We sell an aluminium construction kit to schools and hobby shops. Our customers keep asking for a six-legged walking robot that pupils can build, program and take apart again.

1. It walks forwards and backwards and turns on the spot on flat indoor floors and table tops, at 80 mm/s or more.
2. It fits our building system: holes for M4 screws on an 8 mm grid. Pupils must be able to reuse the structural pieces and add their own.
3. It goes into a storage tray of 320 x 240 x 120 mm, with the legs in any position.
4. It weighs less than 1 kg, ready to run. It carries nothing but its own electronics and cells.
5. It runs on ordinary AA cells (IEC LR6) at our 9 V standard. Pupils change the cells without tools and may press on them with 20 N.
6. Children will hold the legs while it runs. That must not burn out anything. One switch stops all motion, even with a computer plugged in.
7. It is programmed through a USB type B socket and steered from a phone by Bluetooth. It has sockets for four of our RJ25 sensors and outputs for two further motors.
8. We plan 10,000 sets a year. Parts and packing should cost us less than 60 euros a set.
9. We make small metal and plastic parts for teaching kits. Money for new tools is short, so a tool should serve several pieces or be plainly needed.
10. Pupils do the final assembly with hand tools. They don't solder, glue or drill.

## Design

**What the weight asks of a leg**

At 0.9 kg the robot weighs 0.9 x 9.81 = 8.8 N. If three feet carry it, two corner feet on one side and the middle foot on the other, the middle foot takes about half. I size the drive for the whole 8.8 N on one crank, which covers poor floors and rough handling.

**Two motors for six legs**

Two servos a leg would give a freer gait, but that means twelve servos with cables across moving joints. The 60 euro aim rules it out. A single motor is cheapest but can't turn the robot on the spot. I use two gearmotors, one a side, each with one crank that works three legs.

The middle leg hangs directly on the crank pin, and a rocker guides its top. Two long links run from the same pin to the tops of the corner legs, which pivot at the ends of the rails. While the pin passes below the shaft, the middle foot is down; while it passes above, the corner feet are. With the cranks half a turn apart, three feet carry the body at a time.

**An 8 mm crank**

The crank radius is one grid step. The pin rises and falls 16 mm, and the middle foot with it. The torque is at most 8.8 N x 8 mm = 0.07 N m. The chosen 25 mm gearmotor (46:1, 185 rpm at 9 V) is taken at 0.15 N m rated and 0.5 N m at stall. A 16 mm crank would need 0.14 N m and leave almost nothing for friction.

Between the crank's front and rear points a corner leg whose link spans 104 mm leans from 10 to 36 degrees. The centre of its foot's arc lies 45 mm from the pivot, so it sweeps 45 x (sin 36 - sin 10), or about 18.5 mm, each half turn. Two sweeps a turn give 37 x 185 / 60 = 114 mm/s without load.

**Three beams on one pin**

The links and the middle leg lie side by side on a headed shoulder screw, 3.95 mm thick and 11.7 mm long under its head. The beams take up 11 mm and leave 0.7 mm of end play. The screw is 23MnB4 bolt steel, to be hardened to class 10.9, with a locking patch on its M3 thread. The full weight at the middle leg, 10.1 mm from the seat, gives 8.8 x 10.1 / 1.34 mm³ = 66 MPa in the thread's core. If a leg is held and the driver's current limit fails, the stalled motor presses with 0.5 N m / 8 mm = 62 N across the crank, and the stress rises to about 470 MPa. Class 10.9 yields at 940 MPa, but the tightening preload comes on top; that sum, and one for the thread's fatigue in walking, must be done before release. Near the crank's dead points the force can be higher; that is to be tested.

The aluminium hub is turned, milled and tapped. Its stepped bore stops on the shaft's end, which sets the plane of all three beams, and a set screw bears on the shaft's flat. The motor's bronze bush has to take the side load, up to 8.8 N at 35 mm from the motor's face in walking, and 19 N or more when a leg is held. That it can isn't shown; the motor's maker must give the permissible load.

The other pivots only swing, so most of them are M4 screws with lock nuts. Nylon rings, 16 or 20 mm in all, stand the corner legs off the rails. Turned brass bushes, 5.5 mm long, space the leg tops. The rocker turns on a headed steel shaft whose end the far rear link passes with 1.15 mm to spare.

**One bar profile, four lengths**

Rails, links, corner legs, middle legs and rockers are all cut from one 12 x 4 mm extrusion: 14 pieces a set from one die. Moulded legs and links would each need a mould. In steel the beams would weigh nearly three times their 154 g and take the robot to about 1.2 kg. A groove 9 mm wide and 1 mm deep takes screw heads, nuts and the ends of the cross beams.

Two cross beams, 24 x 8 x 128 mm, join the rails. They need a second die, because they carry screw ports in their ends and a slot that grips M4 screws anywhere along it.

The motors hang 20 mm below the rails' holes on 3 mm stamped brackets. That leaves 1.5 mm between the 25 mm motor and the rail's lower edge. Inside, 14.6 mm remains between the two encoders.

**Boards in front, cells behind**

The tray's height decides this. With the boards on a second deck above the cells, the sensor jacks would stand 60 mm above the rails' holes. The feet reach 58 mm below them, and the body tips as it walks, so 120 mm would be passed. Side by side, the jacks end at 41 mm.

Both decks are the same laser-cut acrylic piece, 88 x 104 x 3 mm, which needs no tool. The 16 mm gap between them lets the motor cables down. The battery holder does need a mould, in ABS with a slide on each long wall, because it must locate six cells and seven riveted contacts.

**Power and held legs**

Six cells in series give 9 V. The current passes the slide switch, a resettable fuse and a MOSFET against reversed cells. That MOSFET can't see one cell put in backwards, which the other five would charge until it may leak or burst. So a self-adhesive PVC guard, 1 mm thick and open at the top, frames each plus contact and stands 0.5 mm above its dome. A cell's pip, at most 5.5 mm across and at least 1 mm high, reaches the dome through the guard's 6.2 mm gap; a minus contact, at least 7 mm across, stops on the guard. Ribs on the holder's wall would do the same, but the links and the battery lead lie in their way. The switch cuts the motor supply; USB can keep only the logic running. Without a limit, a held motor would draw about 2 A and pinch a finger caught between the beams with some 62 N. Each driver therefore holds its motor to 0.6 A, by a fixed resistor that no program can change. That leaves at most 0.5 N m x 0.6 / 2 = 0.15 N m, twice what the weight asks, and a pinch of 0.15 N m / 8 mm = 19 N, near the dead points or close to a pivot more. This pinch is to be tested. So is the held motor's heat, 0.6² x 9 / 2 = 1.6 W, because the driver's own resettable fuse trips only at 1 A and stays closed.

The main board has four driver slots, of which two drive the legs. The sensor shield with its four RJ25 jacks and the Bluetooth board plug in on top. Flat six-core cables run to the motors and encoders, and no cable crosses a joint.

**Building and servicing it**

Boards and battery holder arrive finished. Pupils fit motors to brackets and hubs to shafts, then join rails and cross beams. Brackets, rockers and corner legs follow, then links and middle legs, with the crank pin last through all three beams. Decks, holder and boards go on from above, and the supply and driver plugs go in from the rear. Hex keys, a 7 mm spanner and pliers are enough. The cells lift out of the open holder.

**Check against the brief**

1. Walking and turning: 114 mm/s by calculation without load. Speed and grip are to be tested, since the feet are plain anodised aluminium.
2. Grid and M4: met. Beams, cross beams and decks carry M4 holes on the 8 mm grid.
3. Tray: met. The robot is at most 289 mm long with the legs splayed, 211 mm wide and about 105 mm high when tipped.
4. Mass: met by estimate, 0.9 kg.
5. Cells: met for 9 V and change without tools. A reversed cell makes no contact; whether the guards' adhesive stands a cell forced in backwards is to be tested. The deck bears the 20 N push: at its rear edge that gives 20 x 44 / 123 mm³ = 7 MPa in the acrylic, and at most three times that at the holes' edges, where acrylic breaks at about 70 MPa. Whether the unpowered cranks turn under it is to be tested.
6. Held legs: the pinch and the held motor's heat at 0.6 A are to be tested. So are the fuse's trip time, in case the limit fails, and the motor's 4 mm shaft, which a held crank bends. Switch: met.
7. Bluetooth, four sensors, two spare motor outputs: met. The USB socket is there, but the near front leg's top swings past it, 22 mm from its mouth. Whether a plug clears the running leg is to be worked out; if not, the socket must move.
8. Cost: not costed. Parts and packing must be priced against the 60 euros before release. Two motors, the shared bar profile and the single deck pattern serve it.
9. Tools: not shown in full. One die serves 14 pieces, and the decks need none. The tools for brackets, rings, crank pins, rocker shafts and cell contacts have yet to be listed and justified.
10. Assembly: met. Nothing is soldered, glued or drilled by pupils.

Weak spots that stay open:
- There is no home switch. Pupils set the cranks by eye, and the encoders only count from there. During a turn the cranks drift into step, and the body then tips by 4 to 5 degrees.
- The near front link is pinned at its 96 mm hole, the other three at 104 mm. At mid-step that foot stands about 4.5 mm higher than its neighbour, and the body leans. Its link should move to the 104 mm hole too.
- The lowest link end passes about 5 mm above the floor, so thick carpet is out. The buyer must be asked whether "flat indoor floors" include it; if so, the links' free ends must be shortened.
- Aluminium turns on steel at the pivots; wear is to be tested.

The tests of the pinch and of the guards' adhesive hold up the release, because children hold the legs and change the cells. So do the crank pin's sums and the pricing.

design.py (build123d, millimetres) builds the pieces and their assembly, and ends with product, the parts list, where each made piece names the folder of its shop programs. Its other words: bodies: what moves as one, the first standing still; joins: how the copies of a body hold; joints: a tree, each at 0 in the pose drawn; stops: copies that meet at the end of a range; loops: pins that close a linkage; couples: gears, screws, belts and cables; springs: their two ends; cables: drawn only; order: each copy with the way it comes from, and how far; show: about six seconds of the product at work; yearly: how many are made in a year; spec: the ratings, loads, sizes and flows of such a product; drives: what moves each axis; balances: it walks, flies, swims or balances. Part 1 of 2:

FILE: design.py
"""Six-legged walker of an aluminium construction kit: two gearmotors, each with one crank that works three legs."""
import math
from collections import namedtuple

from build123d import *


# Body frame: x along the rails (the battery is at the rear, +x), y across, z up from the line of the rails' holes.
NEAR, FAR = -1, 1
FRONT, REAR = -1, 1
SIDES = (NEAR, FAR)
CORNERS = [(side, end) for side in SIDES for end in (FRONT, REAR)]
FOOTED = (Align.CENTER, Align.CENTER, Align.MIN)
HUNG = (Align.CENTER, Align.CENTER, Align.MAX)

# Kit standard
GRID = 8
M3, M3_CORE, M3_PITCH = 3, 2.5, 0.5
M4, M4_CORE, M4_PITCH = 4, 3.3, 0.7
KIT_HOLE = 4.1  # passes an M4 screw and turns on it
LEAD_IN = 0.3  # at the mouths of the beams' holes
PIN_D = 3.95  # plain journals of the crank pin and the anchor shaft
NUT_AF, NUT_H, LOCK_NUT_H = 7, 3.2, 5
PLAY = 0.1  # at each rubbing face of a pivot
DRAFT = 0.5

# M4 button screws. The kit stocks 8, 14, 16, 22 and 30; the other lengths fit their stacks and pass the lock nuts' nylon rings
SCREW_L = {"Rail": 8, "Bracket": 14, "Deck": 16, "Slot": 8, "Link": 18, "Rocker": 25, "Inner pivot": 28, "Outer pivot": 32}
BUTTON_D, BUTTON_H, BUTTON_RIM, BUTTON_CROWN_D, BUTTON_R, BUTTON_KEY, BUTTON_KEY_DEPTH = 7.6, 2.2, 0.35, 3.1, 4.4, 2.5, 1.3  # ISO 7380 M4

# Flat beams: one extrusion, four lengths, given between the end holes
BEAM_W, BEAM_T, BEAM_WEB, GROOVE_W = 12, 4, 3, 9
END_R, END_BLEND = 9, 2  # a flat arc, half a width beyond the last hole
CLOSE_HOLES = 5  # at each end; double pitch between
SHORT_SPAN, LEG_SPAN, LINK_SPAN, RAIL_SPAN = 64, 80, 128, 208

# Cross beams
CROSS_L, CROSS_W, CROSS_H = 128, 24, 8
CROSS_X = {FRONT: -64, REAR: 32}
SLOT_W, SLOT_DEPTH, SLOT_RIDGES = 4.1, 5.5, 7  # the flanks' ridges lie half an M4 pitch apart and take a screw anywhere along the slot
PORT_THREAD = 8

# Linkage
MOTOR_DROP = 20  # below the rail's holes
CRANK_R = 8  # the hub's holes lie on the kit's grid
CRANK_ANGLE = {NEAR: 158, FAR: 45}
LEG_ARM = 32  # corner leg, top hole to pivot
MIDDLE_ARM = 40  # middle leg, top hole to crank pin
ANCHOR_X = 56
LINK_REACH = {(NEAR, FRONT): 96, (NEAR, REAR): 104, (FAR, FRONT): 104, (FAR, REAR): 104}  # top hole to the hole on the crank pin
INNER_LINK = {NEAR: FRONT, FAR: REAR}  # lies next to the crank
INNER_RINGS, OUTER_RINGS = (10, 3, 3), (10, 10)  # stacks under the legs of the inner and outer links

# Distance pieces, anchor shaft and crank pin
BUSH_D, BUSH_L, BUSH_FLANGE_D, BUSH_FLANGE_T, BUSH_CHAMFER = 8, 5.5, 10, 1.5, 0.3
RING_D, RING_HOLE = 7, 4.2
ANCHOR_D = 5  # a headed shank can't be thinner than the shoulder that it gives the rocker
ANCHOR_THREAD, TIP_CHAMFER = 8, 0.4
CLIP_D, CLIP_T, CLIP_GAP, CLIP_GROOVE_D, CLIP_GROOVE_W, CLIP_LAND = 6, 0.6, 1.9, 2.3, 0.65, 1  # DIN 6799 2.3, for shafts of 3 to 4
CRANK_PIN_THREAD = 5  # M3, beyond the shoulder, with a nylon locking patch to DIN 267-28

# Motor bracket
BRACKET_T, BRACKET_R, BRACKET_TAB_W, BRACKET_TAB_H, BRACKET_CORNER, BRACKET_NECK_R = 3, 20, 24, 4.5, 3, 8
BRACKET_CHIN, BRACKET_CHIN_R = 15, 10  # the lobe is cut short below the motor
BRACKET_PILOT, BRACKET_M3_HOLE, BRACKET_SLOT_END, BRACKET_SLOT_ANGLE, M3_SINK_D = 7.1, 3.2, 13, 30, 6.8

# Crank hub
HUB_D, HUB_W, HUB_FLANGE_T, HUB_BOSS_D, HUB_L, HUB_SCREW_Z, HUB_CHAMFER = 24, 11, 4, 10, 11, 3.5, 0.3
HUB_BORE_L, HUB_PILOT_D, HUB_PILOT_L, HUB_VENT_D = 8, 3.8, 0.5, 2.5  # the shaft's end stops on the bore's floor and shows in the vent
HUB_PAD_D, HUB_PAD_H, HUB_RELIEF_D, HUB_RELIEF_L = 7, 1.5, 3.1, 0.7  # seat of the crank pin; it keeps the inner link off the flange

# Gearmotor of the 25 mm standard: pilot 7, two M3 holes 17 apart, shaft 4 with a 3.5 flat, in its long version
MOTOR_D, MOTOR_HOLES, MOTOR_PILOT_D, MOTOR_PILOT_L = 25, 17, 7, 2.5
SHAFT_D, SHAFT_L, SHAFT_FLAT, SHAFT_FLAT_L, SHAFT_CHAMFER = 4, 20, 1.5, 12, 0.6
GEARBOX_L, GEARBOX_FACE_T, CAN_D, CAN_L, CAN_WALL = 21, 6, 24.4, 31, 0.8
ROTOR_SHAFT_D, ARMATURE_D, GEAR_PIN_AT, GEAR_RATIO = 2, 15, 5.5, 46
ENCODER_T, ENCODER_DISC_D, ENCODER_DISC_T, ENCODER_SOCKET_R = 1.2, 14, 4, 10.5
MOTOR_BACK = GEARBOX_L + CAN_L
MOTOR_CLOCK = {NEAR: 180 + BRACKET_SLOT_ANGLE, FAR: BRACKET_SLOT_ANGLE}  # both encoder sockets face the front

# Decks
DECK_L, DECK_W, DECK_T, DECK_R, DECK_MARGIN = 88, 104, 3, 12, 4
DECK_HOLE, RIVET_HOLE = 4.3, 4.1
DECK_X, DECK_Y = {FRONT: -56, REAR: 48}, -8
DECK_SCREW_X = {FRONT: CROSS_X[FRONT] + GRID, REAR: CROSS_X[REAR]}  # through a hole; into the slot
DECK_SCREW_Y = [DECK_Y + s * (DECK_W / 2 - DECK_MARGIN) for s in SIDES]
DECK_SLOT_L, DECK_SLOT_W, DECK_SLOT_Y = 16, 5, 40  # for leads
DECK_TOP = CROSS_H / 2 + DECK_T
RIVET_HEAD_D, RIVET_HEAD_T, RIVET_BARB_D = 7.6, 2, 4.8

# Battery holder for six IEC LR6 cells (14.5 x 50.5 at most)
CELLS, CELL_D, CELL_L, CELL_PITCH, CELL_Z = 6, 14.3, 50.3, 14.5, 9.2
HOLDER_L, HOLDER_W, HOLDER_H, HOLDER_WALL, HOLDER_R = 58, 89.8, 16, 1.3, 2
CRADLE_X, CRADLE_T, CRADLE_H, HOLDER_FLOOR_R = 14, 1, 4, 0.4
WINDOW_W, WINDOW_H, WINDOW_OFFSET = 1.4, 5, 1
LEAD_Y, LEAD_W, LEAD_H = -2 * CELL_PITCH, 3.6, 2  # the lead lies between the two nearest cells
LEAD_Z, LEAD_GRIP = 2.5, 2.5  # a notch in each cradle pinches the twin lead and takes its pull
CONTACT_T, CONTACT_D, EYELET_D, EYELET_HOLE, EYELET_HEAD_T = 0.3, 10, 3, 3.1, 0.5
EYELET_BRIM_D, EYELET_DOME_R = 6.8, 8  # the dome's rim rises at 20 degrees under the cell's pip
GUARD_T, GUARD_GAP, GUARD_DROP = 1, 6.2, 3.5  # an LR6's pip (5.5 across at most, 1 high at least) reaches the dome between the guard's legs, its minus contact doesn't
KEY_W, KEY_L, KEY_AT = 4.6, 1.2, (CELL_PITCH / 2, -WINDOW_OFFSET)  # a link's key stands in a window of the wall, so that the link can't swing on its eyelet
SEAT_D, SEAT_H, TAIL_W, TAIL_L = 5, 0.3, 3, 7.6  # spring seat of a link, solder tail of a terminal
SPRING_D, SPRING_WIRE, SPRING_COILS, SPRING_FREE = 7, 0.5, 2, 9  # the coil lands inside the LR6's minus contact, 7 across at least
CELL_Y = [((CELLS - 1) / 2 - k) * CELL_PITCH for k in range(CELLS)]
SPRING_WALL = [(-1) ** k for k in range(CELLS)]  # the wall at each cell's minus end
WALL_X = HOLDER_L / 2 - HOLDER_WALL + CELL_Z * math.tan(math.radians(DRAFT))  # inner face, level with the cells' axes
SPRING_L = 2 * (WALL_X - CONTACT_T) - EYELET_HEAD_T - CELL_L
EYELETS = [(-wall, y) for wall, y in zip(SPRING_WALL, CELL_Y)] + [(SPRING_WALL[-1], CELL_Y[-1])]
TERMINALS = [EYELETS[0], EYELETS[-1]]  # plus, minus
HOLDER_RIVETS = [(0, s * CELL_PITCH) for s in SIDES]

# Outlines are (x0, y0, x1, y1, corner radius); places on the main board count from its front near corner
PCB_T, PITCH, PIN_W, PIN_TAIL, PIN_REACH = 1.6, 2.54, 0.64, 2.8, 6
STRIP_H, SOCKET_H, SHIELD_SOCKET_H, BOARD_RING = 2.5, 8.5, 11, 3  # the shield's tall sockets carry it 2.6 above the USB socket
CONTACT_GRIP = 0.02  # by which a socket's contacts pinch their pin
MAIN_AT = (-94, -54)
MAIN_OUTLINE = (0, 0, 56, 85, 3)
MAIN_HOLES = [(3.5, 3.5), (52.5, 3.5), (3.5, 61.5)]  # three of the Raspberry Pi's 58 x 49 pattern
USB_AT, TERMINAL_AT, SWITCH_AT, JACK_AT = (13.5, 14.2), (29.3, 4.4), (42.8, 3.3), (45, 12.8)
SLOT_X, SLOT_FIRST, SLOT_PITCH, SLOT_ROWS, MOTOR_HEADER_X = 40.8, 27.6, 16.3, 12.7, 53.8
SLOT_Y = [SLOT_FIRST + k * SLOT_PITCH for k in range(4)]
WIRED_SLOTS = {NEAR: 2, FAR: 3}
SHIELD_AT, RADIO_AT = (5.1, 44.8), (16, 75)
RADIO_HEADERS = [(-0.3, -8.2), (8.2, 7.9)]
SHIELD_SERIAL_AT = (PITCH / 2, -6.5 * PITCH)
SERIAL_AT, ISP_AT, SPARE_AT = (SHIELD_AT[0] + SHIELD_SERIAL_AT[0], SHIELD_AT[1] + SHIELD_SERIAL_AT[1]), (11.8, 36), (10.7, 74.8)
DRIVER_OUTLINE, DRIVER_SOCKET_AT = (-10.5, -7.8, 22.5, 7.8, 1), (17.5, 0)
SHIELD_OUTLINE, SHIELD_HOLE = (-4.2, -43.8, 20.6, 17.9, 2), (0.4, -40)
RJ_X, RJ_FIRST, RJ_PITCH = 13.4, -35.3, 14.9
RJ_AT = [(RJ_X, RJ_FIRST + k * RJ_PITCH) for k in range(4)]
RADIO_OUTLINE = (-15, -10, 13.8, 10, 1)
JACK_AXIS, JACK_MOUTH, SWITCH_H, SWITCH_THROW, KNOB_W = 6.3, 12, 6.5, 3, 3.6
PH_PITCH, PH_AXIS, PH_MOUTH, PH_PLUG_OUT = 2, 2.4, 6.25, 2.4  # JST PH, six poles
PLUG_ELBOW, PLUG_RELIEF, PLUG_DROOP = 18.5, 16, 13  # angled DC plug 5.5 x 2.1

# Cables
WIRE_D, WIRE_PITCH = 1.3, 1.4
TIE_AT, TIE_INSIDE, TIE_W, TIE_T = (-8.2, -12, -1), (3.2, 8.6), 1.9, 0.8


def pin_grid(nx, ny, pitch, hole):
    """Lead holes (x, y, diameter) of a connector about its origin, in the order of their numbers."""
    return [((i - (nx - 1) / 2) * pitch, (j - (ny - 1) / 2) * pitch, hole) for j in range(ny) for i in range(nx)]


ROW_8, ROW_4 = pin_grid(8, 1, PITCH, 1), pin_grid(4, 1, PITCH, 1)
SHIELD_PINS = pin_grid(3, 10, PITCH, 1)
SERIAL_PINS, SPARE_PINS = (pin_grid(2, n, PITCH, 1) for n in (2, 5))
ISP_PINS = [(-x, y, hole) for x, y, hole in pin_grid(2, 3, PITCH, 1)]  # AVR ISP, six poles; the odd pins and the plug's key lie away from the shield's header
USB_PINS = [(1.25, 0, 0.9), (-1.25, 0, 0.9), (-1.25, -2, 0.9), (1.25, -2, 0.9), (-6.02, -4.71, 2.3), (6.02, -4.71, 2.3)]  # USB type B, as OST USB-B1HS
TERMINAL_PINS, MOTOR_HEADER_PINS = pin_grid(4, 1, 3.5, 1.2), pin_grid(1, 4, 3.5, 1.2)
SWITCH_PINS, PH_PINS = pin_grid(3, 1, 3, 1.2), pin_grid(1, 6, PH_PITCH, 0.8)
JACK_PINS = [(0, 0, 3), (6, 0, 2.3), (7, -4.5, 2.5), (7, 4.5, 2.5), (9, 0, 1.6)]  # CUI PJ-063AH: two blades, two shell tabs, a peg
RJ_PINS = [(4.34 - k % 2 * PITCH, (k - 2.5) * 1.02, 0.9) for k in range(6)] + [(-0.5, s * 6, 2.3) for s in SIDES]  # 6P6C, as Wayconn MJEA-660X1: six contacts, two pegs

# Connectors of each board: reference, piece, place, leads
MAIN_CONNECTORS = {
    "J1": ("DC jack", JACK_AT, JACK_PINS),
    "J2": ("USB socket", USB_AT, USB_PINS),
    "J3": ("Screw terminal", TERMINAL_AT, TERMINAL_PINS),
    "SW1": ("Switch case", SWITCH_AT, SWITCH_PINS),
    **{f"J{11 + k}": ("Power socket", (SLOT_X, y - SLOT_ROWS / 2), ROW_8) for k, y in enumerate(SLOT_Y)},
    **{f"J{21 + k}": ("Signal socket", (SLOT_X, y + SLOT_ROWS / 2), ROW_8) for k, y in enumerate(SLOT_Y)},
    **{f"J{31 + k}": ("Motor header", (MOTOR_HEADER_X, y), MOTOR_HEADER_PINS) for k, y in enumerate(SLOT_Y)},
    **{f"J{41 + k}": ("Radio socket", (RADIO_AT[0] + x, RADIO_AT[1] + y), ROW_4) for k, (x, y) in enumerate(RADIO_HEADERS)},
    "J4": ("Shield header", SHIELD_AT, SHIELD_PINS),
    "J5": ("Serial header", SERIAL_AT, SERIAL_PINS),
    "J6": ("ISP header", ISP_AT, ISP_PINS),
    "J7": ("Spare header", SPARE_AT, SPARE_PINS),
}
DRIVER_CONNECTORS = {
    "J1": ("Driver pins", (0, -SLOT_ROWS / 2), ROW_8),
    "J2": ("Driver pins", (0, SLOT_ROWS / 2), ROW_8),
    "J3": ("Motor socket", DRIVER_SOCKET_AT, PH_PINS),
}
SHIELD_CONNECTORS = {
    "J1": ("Shield contacts", (0, 0), SHIELD_PINS),
    "J2": ("Serial contacts", SHIELD_SERIAL_AT, SERIAL_PINS),
    **{f"J{5 + k}": ("RJ25 jack", at, RJ_PINS) for k, at in enumerate(RJ_AT)},
}
RADIO_CONNECTORS = {f"J{1 + k}": ("Radio pins", at, ROW_4) for k, at in enumerate(RADIO_HEADERS)}

# Layers of one side, as distances from the middle plane
RAIL_FLOOR = CROSS_L / 2  # the cross beams' ends sit in the rails' grooves
RAIL_FACE = RAIL_FLOOR + BEAM_WEB
BRACKET_FACE = RAIL_FACE + BRACKET_T
INNER_LINK_Y = RAIL_FACE + sum(INNER_RINGS) + BEAM_WEB + BUSH_L + 2 * PLAY
OUTER_LINK_Y = INNER_LINK_Y + BEAM_T + 2 * PLAY
MIDDLE_LEG_Y = OUTER_LINK_Y + BEAM_T + 2 * PLAY
ROCKER_FACE = MIDDLE_LEG_Y - 2 * BUSH_L - 3 * PLAY
HUB_Y = RAIL_FACE + SHAFT_L - HUB_BORE_L  # pushed home on the motor's shaft
HUB_SEAT = HUB_Y + HUB_L + HUB_PAD_H
CRANK_PIN_L = MIDDLE_LEG_Y + BEAM_WEB + PLAY - HUB_SEAT  # head to shoulder: three beams and their play
ANCHOR_SHOULDER, ANCHOR_GROOVE = ROCKER_FACE - BEAM_WEB - PLAY - RAIL_FACE, ROCKER_FACE + PLAY - RAIL_FACE  # from the rail
ANCHOR_END = ANCHOR_GROOVE + CLIP_GROOVE_W + CLIP_LAND  # the far rear link passes 1.15 outside it
RINGS = {(s, e): INNER_RINGS if INNER_LINK[s] == e else OUTER_RINGS for s, e in CORNERS}
LINK_Y = {(s, e): INNER_LINK_Y if INNER_LINK[s] == e else OUTER_LINK_Y for s, e in CORNERS}
LEG_Y = {c: RAIL_FACE + sum(RINGS[c]) + PLAY for c in CORNERS}  # inner face of the leg's web


def polar(r, angle):
    return r * math.cos(math.radians(angle)), r * math.sin(math.radians(angle))


def apex(a, ra, b, rb):
    """The upper of the two points that lie ra from a and rb from b."""
    d = math.dist(a, b)
    ux, uz = (b[0] - a[0]) / d, (b[1] - a[1]) / d
    run = (ra**2 - rb**2 + d**2) / (2 * d)
    rise = math.copysign(math.sqrt(ra**2 - run**2), ux)
    return a[0] + run * ux - rise * uz, a[1] + run * uz + rise * ux


def towards(a, b, length):
    return tuple(p + (q - p) * length / math.dist(a, b) for p, q in zip(a, b))


# Axes (x, z)
MOTOR_AXIS, ANCHOR = (0, -MOTOR_DROP), (ANCHOR_X, 0)
CRANK_PIN = {s: (polar(CRANK_R, CRANK_ANGLE[s])[0], polar(CRANK_R, CRANK_ANGLE[s])[1] - MOTOR_DROP) for s in SIDES}
MIDDLE_TOP = {s: apex(CRANK_PIN[s], MIDDLE_ARM, ANCHOR, SHORT_SPAN) for s in SIDES}
LEG_PIVOT = {(s, e): (e * RAIL_SPAN / 2, 0) for s, e in CORNERS}
LEG_TOP = {c: apex(CRANK_PIN[c[0]], LINK_REACH[c], LEG_PIVOT[c], LEG_ARM) for c in CORNERS}


def stance(corners):
    """The body frame in the room, when these three feet stand on the floor."""
    feet = []
    for c in corners:
        x, z = towards(LEG_TOP[c], LEG_PIVOT[c], LEG_SPAN + BEAM_W / 2 - END_R)
        middle = LEG_Y[c] + (BEAM_T / 2 if c[1] == FRONT else BEAM_WEB - BEAM_T / 2)
        feet.append(Vector(x, c[0] * middle - BEAM_T / 2, z))
    up = (feet[1] - feet[0]).cross(feet[2] - feet[0]).normalized()
    sole = feet[0] - Vector(up.X, 0, up.Z).normalized() * END_R
    return Plane(up * sole.dot(up), Vector(1, 0, 0) - up * up.X, up).location.inverse()


BODY = stance([(NEAR, FRONT), (NEAR, REAR), (FAR, REAR)])


# ---------------------------------------------------------------- made pieces
def beam_section():
    """Corners of the flat beams' extrusion (across, up); the plain face lies at 0."""
    half = [(BEAM_W / 2, 0), (BEAM_W / 2, BEAM_T), (GROOVE_W / 2, BEAM_T), (GROOVE_W / 2, BEAM_WEB)]
    return half + [(-y, z) for y, z in reversed(half)]


def beam_holes(span):
    close = (CLOSE_HOLES - 1) * GRID
    return [x for x in range(0, span + 1, GRID) if min(x, span - x) <= close or x % (2 * GRID) == 0]


def hole_mouths(beam):
    return [e for e in beam.edges().filter_by(GeomType.CIRCLE) if abs(e.radius - KIT_HOLE / 2) < 0.01]


def flat_beam(span):
    with BuildPart() as beam:
        with BuildSketch() as outline:
            with Locations((span / 2, 0)):
                SlotOverall(span + BEAM_W, 2 * END_R)
                Rectangle(span + 2 * BEAM_W, BEAM_W, mode=Mode.INTERSECT)
            fillet([v for v in outline.vertices() if abs(v.Y) > 1], END_BLEND)
        extrude(amount=BEAM_T)
        with BuildSketch(Plane.XY.offset(BEAM_WEB)):
            with Locations((span / 2, 0)):
                Rectangle(span + BEAM_W, GROOVE_W)
        extrude(amount=BEAM_T, mode=Mode.SUBTRACT)
        with Locations([(x, 0, BEAM_T) for x in beam_holes(span)]):
            Hole(KIT_HOLE / 2)
        chamfer(hole_mouths(beam), LEAD_IN)
    return beam.part


def make_rail():
    return flat_beam(RAIL_SPAN)


def make_long_link():
    return flat_beam(LINK_SPAN)


def make_corner_leg():
    return flat_beam(LEG_SPAN)


def make_short_beam():
    """Middle leg and rocker."""
    return flat_beam(SHORT_SPAN)


def cross_section():
    """Corners of the cross beams' extrusion (across, up), with the ridged slot."""
    top = CROSS_H / 2
    left, right = ([((M4_CORE if (k + step) % 2 else SLOT_W) / 2, top - (k + 1) * M4_PITCH / 2) for k in range(2 * SLOT_RIDGES)] for step in (0, 1))
    left, right = ([(CROSS_W / 2, -top), (CROSS_W / 2, top), (SLOT_W / 2, top), *flank, (SLOT_W / 2, top - SLOT_DEPTH)] for flank in (left, right))
    return right + [(-y, z) for y, z in reversed(left)]


CROSS_HOLES = [(x, s * GRID) for x in range(GRID - CROSS_L // 2, CROSS_L // 2, 2 * GRID) for s in SIDES]


def make_cross_beam():
    with BuildPart() as beam:
        with BuildSketch(Plane.YZ):
            Polygon(*cross_section(), align=None)
            with GridLocations(2 * GRID, 0, 2, 1):
                Circle(M4_CORE / 2, mode=Mode.SUBTRACT)
        extrude(amount=CROSS_L / 2, both=True)
        with BuildSketch(*[Plane.YZ.offset(e * (CROSS_L - PORT_THREAD) / 2) for e in SIDES]):
            with GridLocations(2 * GRID, 0, 2, 1):
                Circle(M4 / 2)
        extrude(amount=PORT_THREAD / 2, both=True, mode=Mode.SUBTRACT)
        with Locations(CROSS_HOLES):
            Hole(KIT_HOLE / 2)
        chamfer([e for e in hole_mouths(beam) if e.center().Z > CROSS_H / 2 - 0.01], LEAD_IN)
    return beam.part


BRACKET_NECK_Y = math.sqrt(BRACKET_R**2 - (BRACKET_TAB_W / 2) ** 2)
BRACKET_SLOTS = [q + s * BRACKET_SLOT_ANGLE for q in (0, 180) for s in SIDES]
BRACKET_SINKS = [polar(MOTOR_HOLES / 2, a + q) for a in (BRACKET_SLOT_ANGLE, 90) for q in (0, 180)]
BRACKET_BOLTS = [(s * GRID, MOTOR_DROP) for s in SIDES]
BRACKET_SIDE_HOLES = [(s * 2 * GRID, 0) for s in SIDES]
BRACKET_M3_HOLES = [(0, 2 * GRID), (0, MOTOR_HOLES / 2), (0, -MOTOR_HOLES / 2)]


def bracket_outline():
    with BuildSketch() as outline:
        Circle(BRACKET_R)
        Rectangle(BRACKET_TAB_W, MOTOR_DROP + BRACKET_TAB_H, align=(Align.CENTER, Align.MIN))
        split(bisect_by=Plane.XZ.offset(BRACKET_CHIN), keep=Keep.BOTTOM)
        fillet(outline.vertices().group_by(Axis.Y)[0], BRACKET_CHIN_R)
        fillet([v for v in outline.vertices() if abs(v.Y - BRACKET_NECK_Y) < 0.01], BRACKET_NECK_R)
        fillet(outline.vertices().group_by(Axis.Y)[-1], BRACKET_CORNER)
    return outline.sketch


def make_motor_bracket():
    with BuildPart() as bracket:
        extrude(bracket_outline(), amount=BRACKET_T)
        with BuildSketch():
            Circle(BRACKET_PILOT / 2)
            for angle in BRACKET_SLOTS:
                with Locations(polar((MOTOR_HOLES / 2 + BRACKET_SLOT_END) / 2, angle)):
                    SlotCenterToCenter(BRACKET_SLOT_END - MOTOR_HOLES / 2, BRACKET_M3_HOLE, rotation=angle)
            with Locations(BRACKET_BOLTS + BRACKET_SIDE_HOLES):
                Circle(KIT_HOLE / 2)
            with Locations(BRACKET_M3_HOLES):
                Circle(BRACKET_M3_HOLE / 2)
        extrude(amount=BRACKET_T, mode=Mode.SUBTRACT)
        with Locations([(x, y, BRACKET_T) for x, y in BRACKET_SINKS]):
            Cone(0, M3_SINK_D / 2, M3_SINK_D / 2, align=HUNG, mode=Mode.SUBTRACT)
    return bracket.part


def make_crank_hub():
    """The boss stands on z = 0 and faces the motor; the crank pin's shoulder is screwed tight on the pad."""
    with BuildPart() as hub:
        Cylinder(HUB_BOSS_D / 2, HUB_L, align=FOOTED)
        with BuildSketch(Plane.XY.offset(HUB_L)):
            Circle(HUB_D / 2)
            Rectangle(HUB_D, HUB_W, mode=Mode.INTERSECT)
        extrude(amount=-HUB_FLANGE_T)
        Cylinder(SHAFT_D / 2, HUB_BORE_L - HUB_PILOT_L, align=FOOTED, mode=Mode.SUBTRACT)
        Cylinder(HUB_PILOT_D / 2, HUB_BORE_L, align=FOOTED, mode=Mode.SUBTRACT)
        Hole(HUB_VENT_D / 2)
        chamfer(hub.faces().sort_by(Axis.Z)[0].edges(), HUB_CHAMFER)
        with Locations((CRANK_R, 0, HUB_L + HUB_PAD_H)):
            Cylinder(HUB_PAD_D / 2, HUB_PAD_H, align=HUNG)
            CounterBoreHole(M3 / 2, HUB_RELIEF_D / 2, HUB_RELIEF_L)
        with Locations(Plane((0, HUB_BOSS_D / 2, HUB_SCREW_Z), z_dir=(0, 1, 0))):
            Hole(M3 / 2, HUB_BOSS_D / 2)
    return hub.part


def button_head():
    """Its underside lies at z = 0."""
    with BuildPart() as head:
        with BuildSketch(Plane.XZ):
            with BuildLine():
                Polyline((BUTTON_CROWN_D / 2, BUTTON_H), (0, BUTTON_H), (0, 0), (BUTTON_D / 2, 0), (BUTTON_D / 2, BUTTON_RIM))
                RadiusArc((BUTTON_D / 2, BUTTON_RIM), (BUTTON_CROWN_D / 2, BUTTON_H), -BUTTON_R)
            make_face()
        revolve(axis=Axis.Z)
        extrude(hexagon(BUTTON_KEY, BUTTON_H), amount=-BUTTON_KEY_DEPTH, mode=Mode.SUBTRACT)
    return head.part


def make_crank_pin():
    """A shoulder screw: three beams turn on its plain shank, and the thread lock keeps them from winding it out."""
    with BuildPart() as pin:
        add(button_head())
        Cylinder(PIN_D / 2, CRANK_PIN_L, align=HUNG)
        Cylinder(M3 / 2, CRANK_PIN_L + CRANK_PIN_THREAD, align=HUNG)
        chamfer(pin.edges().sort_by(Axis.Z)[0], TIP_CHAMFER)
    return pin.part


def make_anchor_shaft():
    """The hexagon seats on the rail at z = 0; the rocker swings between the shoulder and an E-clip."""
    with BuildPart() as shaft:
        extrude(hexagon(NUT_AF), amount=NUT_H)
        Cylinder(M4 / 2, ANCHOR_THREAD, align=HUNG)
        Cylinder(ANCHOR_D / 2, ANCHOR_SHOULDER, align=FOOTED)
        Cylinder(PIN_D / 2, ANCHOR_END, align=FOOTED)
        chamfer([shaft.edges().sort_by(Axis.Z)[k] for k in (0, -1)], TIP_CHAMFER)
        with BuildSketch(Plane.XY.offset(ANCHOR_GROOVE)):
            Circle(ANCHOR_D / 2)
            Circle(CLIP_GROOVE_D / 2, mode=Mode.SUBTRACT)
        extrude(amount=CLIP_GROOVE_W, mode=Mode.SUBTRACT)
    return shaft.part


def make_bush():
    with BuildPart() as bush:
        Cylinder(BUSH_FLANGE_D / 2, BUSH_FLANGE_T, align=FOOTED)
        Cylinder(BUSH_D / 2, BUSH_L, align=FOOTED)
        Hole(KIT_HOLE / 2)
        chamfer(bush.faces().sort_by(Axis.Z)[-1].edges(), BUSH_CHAMFER)
    return bush.part


def ring(length):
    lean = length * math.tan(math.radians(DRAFT))
    with BuildPart() as spacer:
        with BuildSketch(Plane.XZ):
            Polygon((RING_HOLE / 2 + lean, 0), (RING_D / 2, 0), (RING_D / 2 - lean, length), (RING_HOLE / 2, length), align=None)
        revolve(axis=Axis.Z)
    return spacer.part


def make_ring_10():
    return ring(10)


def make_ring_3():
    return ring(3)


def deck_holes():
    """By diameter: screw holes round the rim and inside one edge, and the rivet holes of the main board and of the holder."""
    x, y = DECK_L / 2 - DECK_MARGIN, DECK_W / 2 - DECK_MARGIN
    run = [k * GRID for k in range(-4, 5)]
    rim = [(s * x, v) for s in SIDES for v in run] + [(u, s * y) for s in SIDES for u in run]
    inner = [(x - GRID, k * GRID) for k in (-5, -4, 0, 4, 5)]
    board = [(MAIN_AT[0] + u - DECK_X[FRONT], MAIN_AT[1] + v - DECK_Y) for u, v in MAIN_HOLES]
    return {DECK_HOLE: rim + inner, RIVET_HOLE: board + HOLDER_RIVETS}


def make_deck():
    with BuildPart() as deck:
        with BuildSketch():
            RectangleRounded(DECK_L, DECK_W, DECK_R)
            for size, places in deck_holes().items():
                with Locations(places):
                    Circle(size / 2, mode=Mode.SUBTRACT)
            with Locations((0, DECK_SLOT_Y)):
                SlotOverall(DECK_SLOT_L, DECK_SLOT_W, mode=Mode.SUBTRACT)
        extrude(amount=DECK_T)
    return deck.part


def holder_skin():
    with BuildPart() as skin:
        with BuildSketch():
            RectangleRounded(HOLDER_L, HOLDER_W, HOLDER_R)
        extrude(amount=HOLDER_H, taper=-DRAFT)
        with Locations([(0, s * HOLDER_W / 2, 0) for s in SIDES]):  # bevels pass over the deck screws' heads
            Box(2 * HOLDER_L, 2, 2, rotation=(45, 0, 0), mode=Mode.SUBTRACT)
    return skin.part


def holder_room():
    """The inside of the holder, less its two cradles."""
    with BuildPart() as cradles:
        with BuildSketch(Plane.XZ) as section:
            with Locations([(s * CRADLE_X, HOLDER_WALL) for s in SIDES]):
                Trapezoid(CRADLE_T, CRADLE_H, 90 - DRAFT, align=(Align.CENTER, Align.MIN))
                Rectangle(4 * CRADLE_T, HOLDER_WALL, align=(Align.CENTER, Align.MAX))
            fillet([v for v in section.vertices() if abs(v.Y - HOLDER_WALL) < 0.01 and abs(abs(v.X) - CRADLE_X) < CRADLE_T], HOLDER_FLOOR_R)
        extrude(amount=HOLDER_W / 2, both=True)
        with BuildSketch(Plane.YZ):
            with Locations([(y, CELL_Z + (CELL_PITCH - CELL_D) / 2) for y in CELL_Y]):
                Circle(CELL_PITCH / 2)
            with Locations((LEAD_Y, CELL_Z)):
                Trapezoid(LEAD_GRIP + 2 * (2 * CELL_Z - LEAD_Z) * math.tan(math.radians(3)), 2 * CELL_Z, 87, rotation=180)
        extrude(amount=HOLDER_L, both=True, mode=Mode.SUBTRACT)
    with BuildPart() as room:
        with BuildSketch(Plane.XY.offset(HOLDER_WALL)):
            RectangleRounded(HOLDER_L - 2 * HOLDER_WALL, HOLDER_W - 2 * HOLDER_WALL, HOLDER_R - HOLDER_WALL)
        extrude(amount=HOLDER_H - HOLDER_WALL, taper=-DRAFT)
        fillet(room.faces().sort_by(Axis.Z)[0].edges(), HOLDER_FLOOR_R)
        with Locations([(0, s * (HOLDER_W / 2 - HOLDER_WALL), HOLDER_WALL) for s in SIDES]):
            Box(2 * HOLDER_L, 1, 1, rotation=(45, 0, 0), mode=Mode.SUBTRACT)
        add(cradles.part, mode=Mode.SUBTRACT)
    return room.part


def holder_openings(wall):
    """Eyelet holes, windows for the links' keys and the way out for the lead, in one long wall (y, z)."""
    with BuildSketch() as openings:
        with Locations([(y, CELL_Z) for w, y in EYELETS if w == wall]):
            Circle(EYELET_HOLE / 2)
        with Locations([(y - CELL_PITCH / 2, CELL_Z + wall * WINDOW_OFFSET) for w, y in zip(SPRING_WALL[:-1], CELL_Y) if w == wall]):
            RectangleRounded(WINDOW_W, WINDOW_H, 0.4)
        if wall == REAR:
            with Locations((LEAD_Y, LEAD_Z)):
                SlotOverall(LEAD_W, LEAD_H)
    return Plane.YZ.offset(wall * (WALL_X - 1)) * openings.sketch


def make_battery_holder():
    with BuildPart() as holder:
        add(holder_skin())
        add(holder_room(), mode=Mode.SUBTRACT)
        for wall in (FRONT, REAR):
            extrude(holder_openings(wall), amount=4, dir=(wall, 0, 0), mode=Mode.SUBTRACT)
        with Locations(HOLDER_RIVETS):
            Hole(RIVET_HOLE / 2)
    return holder.part


def link_outline():
    with BuildSketch() as outline:
        with Locations((CELL_PITCH / 2, 0)):
            SlotCenterToCenter(CELL_PITCH, CONTACT_D)
    return outline.sketch


def make_cell_link():
    """Joins one cell's spring to the next cell's eyelet; the raised seat hides the tail of the spring's rivet."""
    t, seat = CONTACT_T, (CELL_PITCH, 0)
    with BuildPart() as link:
        with BuildSketch():
            add(link_outline())
            with Locations(KEY_AT):
                Rectangle(KEY_L, KEY_W, align=(Align.MAX, Align.CENTER), mode=Mode.SUBTRACT)
        extrude(amount=t)
        with Locations((*KEY_AT, t)):
            Box(t, KEY_W, t / 2 + KEY_L, align=HUNG)
        with Locations((*seat, t)):
            Cone(SEAT_D / 2 + SEAT_H, SEAT_D / 2, SEAT_H, align=FOOTED)
        with Locations(seat):
            Cone(SEAT_D / 2 + SEAT_H, SEAT_D / 2, SEAT_H, align=FOOTED, mode=Mode.SUBTRACT)
        with Locations((0, 0), seat):
            Hole(EYELET_HOLE / 2)
    return link.part


def terminal_outline():
    with BuildSketch() as outline:
        Circle(CONTACT_D / 2)
        Rectangle(TAIL_W, TAIL_L, align=(Align.CENTER, Align.MAX))
        fillet([v for v in outline.vertices() if v.Y < -1], 0.5)
    return outline.sketch


def make_cell_terminal():
    with BuildPart() as terminal:
        extrude(terminal_outline(), amount=CONTACT_T)
        Hole(EYELET_HOLE / 2)
    return terminal.part


def make_cell_spring():
    with BuildPart() as spring:
        Cylinder(SPRING_D / 2, SPRING_L, align=FOOTED)
        Hole(SPRING_D / 2 - SPRING_WIRE)
    return spring.part


def bare_board(outline, connectors, holes=()):
    x0, y0, x1, y1, radius = outline
    with BuildPart() as board:
        with BuildSketch():
            with Locations(((x0 + x1) / 2, (y0 + y1) / 2)):
                RectangleRounded(x1 - x0, y1 - y0, radius)
            drilled = [(u + x, v + y, d) for _, (u, v), pins in connectors.values() for x, y, d in pins] + [(x, y, RIVET_HOLE) for x, y in holes]
            for size in {d for _, _, d in drilled}:
                with Locations([(x, y) for x, y, d in drilled if d == size]):
                    Circle(size / 2, mode=Mode.SUBTRACT)
        extrude(amount=PCB_T)
    return board.part


def make_main_board():
    return bare_board(MAIN_OUTLINE, MAIN_CONNECTORS, MAIN_HOLES)


def make_driver_board():
    return bare_board(DRIVER_OUTLINE, DRIVER_CONNECTORS)


def make_shield_board():
    return bare_board(SHIELD_OUTLINE, SHIELD_CONNECTORS, [SHIELD_HOLE])


def make_radio_board():
    return bare_board(RADIO_OUTLINE, RADIO_CONNECTORS)


# ---------------------------------------------------------------- bought: fasteners and cells
def turned(*profile):
    """A solid of revolution about z from (radius, z) corners."""
    with BuildPart() as body:
        with BuildSketch(Plane.XZ):
            Polygon(*profile, align=None)
        revolve(axis=Axis.Z)
    return body.part


def hexagon(across_flats, z=0):
    with BuildSketch(Plane.XY.offset(z)) as sketch:
        RegularPolygon(across_flats / 2, 6, major_radius=False)
    return sketch.sketch


def make_button_screw(length):
    """ISO 7380 M4."""
    with BuildPart() as screw:
        add(button_head())
        Cylinder(M4 / 2, length, align=HUNG)
        chamfer(screw.edges().sort_by(Axis.Z)[0], 0.45)
    return screw.part


def make_nut(lock=False):
    """ISO 4032 M4, or ISO 10511 with its nylon collar."""
    with BuildPart() as nut:
        extrude(hexagon(NUT_AF), amount=NUT_H)
        add(turned((0, 0), (3.5, 0), (4.05, 0.43), (4.05, NUT_H - 0.43), (3.5, NUT_H), (0, NUT_H)), mode=Mode.INTERSECT)
        if lock:
            add(turned((0, NUT_H), (3.3, NUT_H), (3.3, LOCK_NUT_H - 0.5), (2.8, LOCK_NUT_H), (0, LOCK_NUT_H)))
        Hole(M4 / 2)
    return nut.part


def make_motor_screw():
    """ISO 10642 M3x8."""
    with BuildPart() as screw:
        add(turned((0, 0), (0, -8), (1.2, -8), (M3 / 2, -7.7), (M3 / 2, -1.86), (3.36, 0)))
        extrude(hexagon(2), amount=-1.1, mode=Mode.SUBTRACT)
    return screw.part


def make_set_screw():
    """ISO 4026 M3x5."""
    with BuildPart() as screw:
        add(turned((0, 0), (0, -5), (1.15, -5), (M3 / 2, -4.65), (M3 / 2, 0)))
        extrude(hexagon(1.5), amount=-2, mode=Mode.SUBTRACT)
    return screw.part


def make_clip():
    """DIN 6799 2.3, open towards +x."""
    with BuildPart() as clip:
        with BuildSketch():
            Circle(CLIP_D / 2)
            Circle(CLIP_GROOVE_D / 2, mode=Mode.SUBTRACT)
            Rectangle(CLIP_D, CLIP_GAP, align=(Align.MIN, Align.CENTER), mode=Mode.SUBTRACT)
        extrude(amount=CLIP_T)
    return clip.part


def make_push_rivet(grip, length):
    """Nylon, for a 4.1 hole, with its split tip open behind the deck."""
    with BuildPart() as rivet:
        with BuildSketch(Plane.XZ):
            with BuildLine():
                Polyline((0, RIVET_HEAD_T), (0, -length), (1.5, -length), (RIVET_BARB_D / 2, -grip), (M4 / 2, -grip), (M4 / 2, 0), (RIVET_HEAD_D / 2, 0), (RIVET_HEAD_D / 2, 0.6))
                RadiusArc((RIVET_HEAD_D / 2, 0.6), (0, RIVET_HEAD_T), -6)
            make_face()
        revolve(axis=Axis.Z)
        with Locations((0, 0, -0.5)):
            Box(1.6, RIVET_HEAD_D, length, align=HUNG, mode=Mode.SUBTRACT)
    return rivet.part


def eyelet_tail():
    """As set: rolled over outside the wall."""
    grip = CONTACT_T + HOLDER_WALL
    return turned((1.1, 0), (1.1, -grip - 0.2), (1.4, -grip - 0.5), (2.2, -grip - 0.5), (2.5, -grip), (EYELET_D / 2, -grip), (EYELET_D / 2, 0))


def make_eyelet():
    """The domed head is the cell's plus contact."""
    with BuildPart() as eyelet:
        with Locations((0, 0, EYELET_HEAD_T)):
            Sphere(EYELET_DOME_R, align=HUNG)
        split(bisect_by=Plane.XY)
        add(eyelet_tail())
    return eyelet.part


def spring_rivet_head():
    """Its shoulder fills a spring's end coil, and its brim clamps the coil."""
    with BuildPart() as head:
        Cylinder(SPRING_D / 2 - SPRING_WIRE, SPRING_WIRE, align=FOOTED)
        with Locations((0, 0, SPRING_WIRE)):
            Cylinder(EYELET_BRIM_D / 2, CONTACT_T, align=FOOTED)
    return head.part


def make_spring_eyelet():
    """Holds the last spring and the minus terminal to the wall."""
    with BuildPart() as eyelet:
        add(spring_rivet_head())
        add(eyelet_tail())
    return eyelet.part


def make_spring_rivet():
    """Holds a spring to its link; as set, its tail is rolled over under the link's seat."""
    t = CONTACT_T
    with BuildPart() as rivet:
        add(spring_rivet_head())
        add(turned((1.25, 0), (1.25, -t - 0.1), (1.4, -t - 0.25), (2.1, -t - 0.25), (2.2, -t), (EYELET_D / 2, -t), (EYELET_D / 2, 0)))
    return rivet.part


def make_cell_guard():
    """Stuck on a plus contact, open at the top for the cell's pip; a reversed cell stops on it."""
    with BuildPart() as guard:
        with BuildSketch():
            RectangleRounded(CONTACT_D, CONTACT_D, 1)
            with Locations((0, -GUARD_DROP)):
                Rectangle(GUARD_GAP, CONTACT_D, align=(Align.CENTER, Align.MIN), mode=Mode.SUBTRACT)
        extrude(amount=GUARD_T)
    return guard.part


def make_cell():
    with BuildPart() as cell:
        Cylinder(CELL_D / 2, CELL_L - 1.2, align=FOOTED)
        fillet(cell.edges().filter_by(GeomType.CIRCLE), 0.5)
        with Locations((0, 0, 3)):  # the can's crimp
            Torus(CELL_D / 2 + 0.4, 0.8, mode=Mode.SUBTRACT)
        Cylinder(2.55, CELL_L, align=FOOTED)
    return cell.part


def make_cable_tie():
    w, h = TIE_INSIDE
    with BuildPart() as tie:
        with BuildSketch():
            RectangleRounded(w + 2 * TIE_T, h + 2 * TIE_T, 0.6 + TIE_T)
            RectangleRounded(w, h, 0.6, mode=Mode.SUBTRACT)
        extrude(amount=TIE_W / 2, both=True)
        with Locations((0, h / 2 + 1.7)):
            Box(3.6, 3, 3.6)
            Box(4, TIE_T, TIE_W, align=(Align.MIN, Align.CENTER, Align.CENTER))
    return tie.part


# ---------------------------------------------------------------- bought: gearmotor (its face at z = 0, its shaft towards +z)
def make_gearbox():
    inside = GEARBOX_L - GEARBOX_FACE_T - 1.5
    with BuildPart() as box:
        Cylinder(MOTOR_D / 2, GEARBOX_L, align=HUNG)
        chamfer(box.edges().filter_by(GeomType.CIRCLE), 0.3)
        with Locations((0, 0, -GEARBOX_FACE_T)):
            Cylinder(MOTOR_D / 2 - CAN_WALL, inside, align=HUNG, mode=Mode.SUBTRACT)
        Hole(MOTOR_PILOT_D / 2)
        with GridLocations(MOTOR_HOLES, 0, 2, 1):
            Hole(M3 / 2, GEARBOX_FACE_T)
        with Locations([(0, s * GEAR_PIN_AT, -GEARBOX_FACE_T) for s in SIDES]):
            Cylinder(1, inside, align=HUNG)
        for k in range(5):
            with Locations((0, (-1) ** k * GEAR_PIN_AT, -17.5 + 2 * k)):
                Cylinder(4.2 if k == 0 else 3.4, 1, align=FOOTED)
                Cylinder(1.7, 3, align=FOOTED)
    return box.part


def make_output_bush():
    return turned((SHAFT_D / 2 + 0.01, -GEARBOX_FACE_T), (MOTOR_PILOT_D / 2, -GEARBOX_FACE_T), (MOTOR_PILOT_D / 2, MOTOR_PILOT_L - 0.3), (MOTOR_PILOT_D / 2 - 0.3, MOTOR_PILOT_L), (SHAFT_D / 2 + 0.01, MOTOR_PILOT_L))


def make_output_shaft():
    r = SHAFT_D / 2 - 0.01
    with BuildPart() as shaft:
        add(turned((0, -13.8), (1.6, -13.8), (1.6, -8), (3.6, -8), (3.6, -GEARBOX_FACE_T - 0.1), (r, -GEARBOX_FACE_T - 0.1), (r, MOTOR_PILOT_L + 0.1), (2.6, MOTOR_PILOT_L + 0.1),
                   (2.6, MOTOR_PILOT_L + 0.6), (r, MOTOR_PILOT_L + 0.6), (r, SHAFT_L - SHAFT_CHAMFER), (r - SHAFT_CHAMFER, SHAFT_L), (0, SHAFT_L)))
        with Locations((0, SHAFT_FLAT + 1, SHAFT_L)):
            Box(SHAFT_D, 2, SHAFT_FLAT_L, align=HUNG, mode=Mode.SUBTRACT)
    return shaft.part


def make_motor_can():
    """Can, two magnets, brush carrier and both bushes."""
    with BuildPart() as can:
        with Locations((0, 0, -GEARBOX_L)):
            Cylinder(CAN_D / 2, CAN_L, align=HUNG)
        fillet(can.edges().filter_by(GeomType.CIRCLE), 0.6)
        with Locations((0, 0, -GEARBOX_L - 1.5)):
            Cylinder(CAN_D / 2 - CAN_WALL, CAN_L - 3.5, align=HUNG, mode=Mode.SUBTRACT)
        with BuildSketch(Plane.XY.offset(-GEARBOX_L - 4)):
            Circle(CAN_D / 2 - CAN_WALL / 2)
            Circle(ARMATURE_D / 2 + 0.4, mode=Mode.SUBTRACT)
            Rectangle(CAN_D, 5, mode=Mode.SUBTRACT)
        extrude(amount=-17)
        with Locations([(s * 5.1, 0, 2 - MOTOR_BACK) for s in SIDES]):
            Box(6, 2, 3.5, align=FOOTED)
        Hole(ROTOR_SHAFT_D / 2 + 0.02)
    return can.part


def make_motor_rotor():
    """Shaft, pinion, wound armature and commutator."""
    r, front, back = ROTOR_SHAFT_D / 2, -GEARBOX_L - 1.6, 2.1 - MOTOR_BACK
    tail = -MOTOR_BACK - ENCODER_T - 1 - ENCODER_DISC_T
    with BuildPart() as rotor:
        add(turned((0, -14), (1.6, -14), (1.6, -16), (1.2, -16), (1.2, -19), (r, -19), (r, front), (2, front), (2, front - 1), (6, front - 1), (6, front - 3), (ARMATURE_D / 2, front - 3),
                   (ARMATURE_D / 2, front - 19), (6, front - 19), (6, front - 21), (2, front - 21), (2, back), (r, back), (r, tail), (0, tail)))
    return rotor.part


def make_encoder_board():
    with BuildPart() as board:
        with BuildSketch(Plane.XY.offset(-MOTOR_BACK)):
            Circle(CAN_D / 2)
            Rectangle(ENCODER_SOCKET_R + PH_MOUTH - 1, 15, align=(Align.MIN, Align.CENTER))
            Circle(3, mode=Mode.SUBTRACT)
        extrude(amount=-ENCODER_T)
        with PolarLocations(9.3, 2, 135, 180):  # the two sensors
            with Locations((0, 0, -MOTOR_BACK - ENCODER_T)):
                Box(3, 4, 5, align=HUNG)
    return board.part


def make_encoder_disc():
    top = -MOTOR_BACK - ENCODER_T - 1
    return turned((ROTOR_SHAFT_D / 2, top), (ROTOR_SHAFT_D / 2, top - ENCODER_DISC_T - 1.5), (4.5, top - ENCODER_DISC_T - 1.5), (4.5, top - ENCODER_DISC_T), (ENCODER_DISC_D / 2, top - ENCODER_DISC_T), (ENCODER_DISC_D / 2, top))


# ---------------------------------------------------------------- bought: connectors (they stand on z = 0, leads down)
def leads(pins, z=0):
    with BuildSketch(Plane.XY.offset(z)) as sketch:
        for x, y, hole in pins:
            with Locations((x, y)):
                Circle(hole / 2 - 0.12)
    return sketch.sketch


def blades(pins, length, width, z=0):
    with BuildSketch(Plane.XY.offset(z)) as sketch:
        with Locations([p[:2] for p in pins]):
            Rectangle(length, width)
    return sketch.sketch


def posts(pins, z=0, width=PIN_W):
    """The square posts of a 2.54 header."""
    return blades(pins, width, width, z)


def header_plan(pins):
    with BuildSketch() as sketch:
        RectangleRounded(2 * abs(pins[-1][0]) + PITCH, 2 * pins[-1][1] + PITCH, 0.3)
    return sketch.sketch


def make_socket(pins):
    with BuildPart() as socket:
        extrude(header_plan(pins), amount=SOCKET_H)
        extrude(posts(pins, SOCKET_H, PIN_W - CONTACT_GRIP), amount=-PIN_REACH - 0.5, mode=Mode.SUBTRACT)
        extrude(leads(pins), amount=-PIN_TAIL)
    return socket.part


def make_header(pins):
    with BuildPart() as header:
        extrude(header_plan(pins), amount=STRIP_H)
        extrude(posts(pins, -PIN_TAIL), amount=PIN_TAIL + STRIP_H + PIN_REACH)
    return header.part


def make_strip(pins):
    """The moulding of a header that hangs under a module."""
    with BuildPart() as strip:
        extrude(header_plan(pins), amount=-STRIP_H)
        extrude(posts(pins), amount=-STRIP_H, mode=Mode.SUBTRACT)
    return strip.part


def make_strip_pins(pins):
    with BuildPart() as contacts:
        extrude(posts(pins, PIN_TAIL), amount=-PIN_TAIL - STRIP_H - PIN_REACH)
    return contacts.part


def make_shield_socket(pins):
    with BuildPart() as socket:
        extrude(header_plan(pins), amount=-SHIELD_SOCKET_H)
        extrude(posts(pins, 0, PIN_W - CONTACT_GRIP), amount=-SHIELD_SOCKET_H, mode=Mode.SUBTRACT)
    return socket.part


def make_shield_contacts(pins):
    with BuildPart() as contacts:
        extrude(posts(pins, PIN_TAIL), amount=PIN_REACH - SHIELD_SOCKET_H - PIN_TAIL)
    return contacts.part

def make_usb_socket():
    """USB type B: mouth 8.45 x 7.78, tongue 5.6 x 3.2."""
    with BuildPart() as socket:
        with Locations((0, -6.75)):
            Box(12, 16.5, 10.9, align=FOOTED)
        fillet(socket.edges().filter_by(Axis.Y), 0.5)
        with BuildSketch(Plane.XZ.offset(15)) as mouth:
            with Locations((0, 5.5)):
                Rectangle(8.45, 7.78)
                chamfer(mouth.vertices().group_by(Axis.Y)[-1], 1.5)
                Rectangle(5.6, 3.2, mode=Mode.SUBTRACT)
        extrude(amount=-9, mode=Mode.SUBTRACT)
        extrude(leads(USB_PINS[:4]), amount=-PIN_TAIL)
        extrude(blades(USB_PINS[4:], 0.6, 1.9, 1), amount=-PIN_TAIL - 1)
    return socket.part


def make_screw_terminal():
    with BuildPart() as block:
        with BuildSketch(Plane.YZ):
            Polygon((-3.8, 0), (3.2, 0), (3.2, 6), (2, 9.5), (-2.2, 9.5), (-3.8, 5), align=None)
        extrude(amount=7, both=True)
        with Locations([(x, 0, 9.5) for x, _, _ in TERMINAL_PINS]):
            Hole(1.4, 1.5)
            Box(0.6, 2.6, 2.2, align=HUNG, mode=Mode.SUBTRACT)
        with Locations([(x, -2, 2.6) for x, _, _ in TERMINAL_PINS]):
            Box(2.4, 6, 2.6, mode=Mode.SUBTRACT)
        extrude(leads(TERMINAL_PINS), amount=-PIN_TAIL)
    return block.part


def make_switch_case():
    with BuildPart() as case:
        Box(11.6, 6, SWITCH_H, align=FOOTED)
        with Locations((0, 0, SWITCH_H)):
            Box(KNOB_W + SWITCH_THROW, KNOB_W + 0.2, 1, align=HUNG, mode=Mode.SUBTRACT)
        with Locations((0, 0, SWITCH_H - 0.5)):
            Box(KNOB_W + SWITCH_THROW + 4, KNOB_W + 1.2, 2.2, align=HUNG, mode=Mode.SUBTRACT)
        with Locations([(x, s * 3, 2) for x in (-3, 3) for s in SIDES]):
            Box(3, 0.8, 1.6, mode=Mode.SUBTRACT)
        extrude(leads(SWITCH_PINS), amount=-PIN_TAIL)
    return case.part


def make_switch_knob():
    with BuildPart() as knob:
        with Locations((0, 0, SWITCH_H - 0.6)):
            Box(KNOB_W + 3.8, KNOB_W + 1, 2, align=HUNG)
            Box(KNOB_W, KNOB_W, 5.6, align=FOOTED)
        chamfer(knob.edges().group_by(Axis.Z)[-1], 0.3)
    return knob.part


def make_dc_jack():
    """For a 5.5 x 2.1 plug, centre plus."""
    with BuildPart() as jack:
        with Locations((JACK_MOUTH - 6.5, 0)):
            Box(13, 10, 10.5, align=FOOTED)
        fillet(jack.edges().filter_by(Axis.X).group_by(Axis.Z)[-1], 0.6)
        with BuildSketch(Plane.YZ.offset(JACK_MOUTH)):
            with Locations((0, JACK_AXIS)):
                Circle(3)
                Circle((2.1 + CONTACT_GRIP) / 2, mode=Mode.SUBTRACT)
        extrude(amount=-8, mode=Mode.SUBTRACT)
        extrude(blades(JACK_PINS[:1], 0.5, 2.5), amount=-PIN_TAIL)
        extrude(blades(JACK_PINS[1:2], 0.4, 1.9), amount=-PIN_TAIL)
        extrude(blades(JACK_PINS[2:4], 2, 0.4), amount=-PIN_TAIL)
        extrude(leads(JACK_PINS[4:]), amount=-1.2)
    return jack.part


def make_plug_barrel():
    """Along z; the jack's mouth lies at z = 0."""
    return turned((1.05, -8), (2.45, -8), (2.75, -7.7), (2.75, 3.5), (3.4, 3.5), (3.4, 5.5), (0, 5.5), (0, 0.5), (1.05, 0.5))


def make_plug_body():
    """The moulded elbow; its ribbed strain relief points along x."""
    with BuildPart() as body:
        add(turned((0, 5.5), (4.2, 5.5), (4.7, 6), (4.7, 8), (4.3, 8.3), (4.7, 8.6), (4.7, 10.5), (4.3, 10.8), (4.7, 11.1), (4.7, PLUG_ELBOW - 3), (0, PLUG_ELBOW - 3)))
        with BuildSketch(Plane.XY.offset(PLUG_ELBOW)):
            RectangleRounded(10, 9.6, 2.5)
        extrude(amount=4.5, both=True)
        fillet(body.edges().group_by(Axis.Z)[-1], 1.5)
        relief = Plane.YZ.shift_origin((0, 0, PLUG_ELBOW))
        with Locations(relief):
            Cylinder(2.2, PLUG_RELIEF, align=FOOTED)
        for k in range(6):
            with Locations(relief.offset(PLUG_RELIEF - 1.9 * k)):
                Cylinder(2.8 + 0.2 * k, 1.1, align=HUNG)
    return body.part


def make_motor_header():
    """Four poles at 3.5, for a pluggable screw terminal."""
    with BuildPart() as header:
        with Locations((3.4, 0)):
            Box(9.2, 15.4, 7.25, align=FOOTED)
        with BuildSketch(Plane.YZ.offset(8)):
            with Locations((0, 3.7)):
                Rectangle(14, 5.4)
            with Locations([(y, 3.7) for _, y, _ in MOTOR_HEADER_PINS]):
                Rectangle(0.8, 0.8, mode=Mode.SUBTRACT)
        extrude(amount=-6.5, mode=Mode.SUBTRACT)
        extrude(leads(MOTOR_HEADER_PINS), amount=-PIN_TAIL)
    return header.part


def ph_mouth(pin=0.5):
    """The section of a JST PH plug's nose: the rib on top is its key."""
    with BuildSketch(Plane.YZ.offset(PH_MOUTH)) as mouth:
        with Locations((0, PH_AXIS)):
            Rectangle(12.6, 3.6)
            with Locations((0, 1.2)):
                Rectangle(8, 2.4)
        with Locations([(y, PH_AXIS) for _, y, _ in PH_PINS]):
            Rectangle(pin, pin, mode=Mode.SUBTRACT)
    return mouth.sketch


def make_ph_socket(through=True):
    with BuildPart() as socket:
        with Locations((PH_MOUTH - 3.8, 0)):
            Box(7.6, 13.9, 2 * PH_AXIS, align=FOOTED)
        extrude(ph_mouth(), amount=-4.5, mode=Mode.SUBTRACT)
        with Locations([(-1.35, y + PH_PITCH / 2, 2 * PH_AXIS) for _, y, _ in PH_PINS[:-1]]):
            Box(1.6, 1, 3, align=HUNG, mode=Mode.SUBTRACT)
        if through:
            extrude(leads(PH_PINS), amount=-PIN_TAIL)
    return socket.part


def make_ph_plug():
    with BuildPart() as plug:
        extrude(ph_mouth(0.5 - CONTACT_GRIP), amount=-4.5)
        with Locations((PH_MOUTH + PH_PLUG_OUT / 2, 0, PH_AXIS + 0.15)):
            Box(PH_PLUG_OUT, 13.8, 4.5)
    return plug.part


def make_rj25_jack():
    """6P6C, latch up: mouth 9.9 x 6.8."""
    with BuildPart() as jack:
        Box(13, 12.2, 14.3, align=FOOTED)
        fillet(jack.edges().filter_by(Axis.Z), 0.4)
        with BuildSketch(Plane.YZ.offset(-6.5)):
            for width, height in ((9.9, 6.8), (6.3, 8.6), (4.1, 10.6)):
                with Locations((0, 2 + height / 2)):
                    Rectangle(width, height)
        extrude(amount=10.5, mode=Mode.SUBTRACT)
        extrude(leads(RJ_PINS[:6]), amount=-PIN_TAIL)
        extrude(leads(RJ_PINS[6:]), amount=-3)
    return jack.part


# ---------------------------------------------------------------- places
def at(x, y, z):
    """A point of the body frame, in the room."""
    return tuple((BODY * Pos(x, y, z)).position)


def way(x, y, z):
    """A direction of the body frame, in the room."""
    return tuple((Vector(at(x, y, z)) - Vector(at(0, 0, 0))).normalized())


def across(side, y, axis, facing=1, toward=None):
    """On an axis (x, z), y from the middle plane; z points outward (facing 1) or inward (-1), x to another axis."""
    run = (toward[0] - axis[0], 0, toward[1] - axis[1]) if toward else (-side, 0, 0)
    return BODY * Plane((axis[0], side * y, axis[1]), run, (0, side * facing, 0)).location


def leg_place(c):
    """Front legs turn their groove outward, rear legs inward."""
    if c[1] == FRONT:
        return across(c[0], LEG_Y[c], LEG_TOP[c], 1, LEG_PIVOT[c])
    return across(c[0], LEG_Y[c] + BEAM_WEB, LEG_TOP[c], -1, LEG_PIVOT[c])


def crank_place(side, y):
    return across(side, y, MOTOR_AXIS, 1, CRANK_PIN[side])


def on_wall(wall, y, inward=0):
    """Inside a long wall of the holder, level with the cells' axes; z points into the holder, y up."""
    return HOLDER * Plane((wall * (WALL_X - inward), y, CELL_Z), (0, -wall, 0), (-wall, 0, 0)).location


def fitted(board, connectors, piece, under=False):
    return [board * Pos(*place, 0 if under else PCB_T) for name, place, _ in connectors.values() if name == piece]


BRACKETS = {s: across(s, RAIL_FACE, MOTOR_AXIS) for s in SIDES}
MOTORS = {s: BRACKETS[s] * Rot(0, 0, MOTOR_CLOCK[s]) for s in SIDES}
ENCODER_SOCKETS = {s: MOTORS[s] * Pos(ENCODER_SOCKET_R, 0, -MOTOR_BACK - ENCODER_T) * Rot(180, 0, 0) for s in SIDES}
HOLDER = BODY * Pos(DECK_X[REAR], DECK_Y, DECK_TOP)
MAIN = BODY * Pos(*MAIN_AT, DECK_TOP + BOARD_RING)
MODULE_Z = PCB_T + SOCKET_H + STRIP_H
DRIVERS = [MAIN * Pos(SLOT_X, y, MODULE_Z) for y in SLOT_Y]
DRIVER_SOCKETS = [fitted(d, DRIVER_CONNECTORS, "Motor socket")[0] for d in DRIVERS]
SHIELD, RADIO = MAIN * Pos(*SHIELD_AT, PCB_T + STRIP_H + SHIELD_SOCKET_H), MAIN * Pos(*RADIO_AT, MODULE_Z)
PLUG = MAIN * Plane((JACK_AT[0] + JACK_MOUTH, JACK_AT[1], PCB_T + JACK_AXIS), (0, *polar(-1, PLUG_DROOP)), (1, 0, 0)).location
RAIL_SCREWS = [(s, (CROSS_X[e] + k * GRID, 0)) for s, e in CORNERS for k in (-1, 1)]
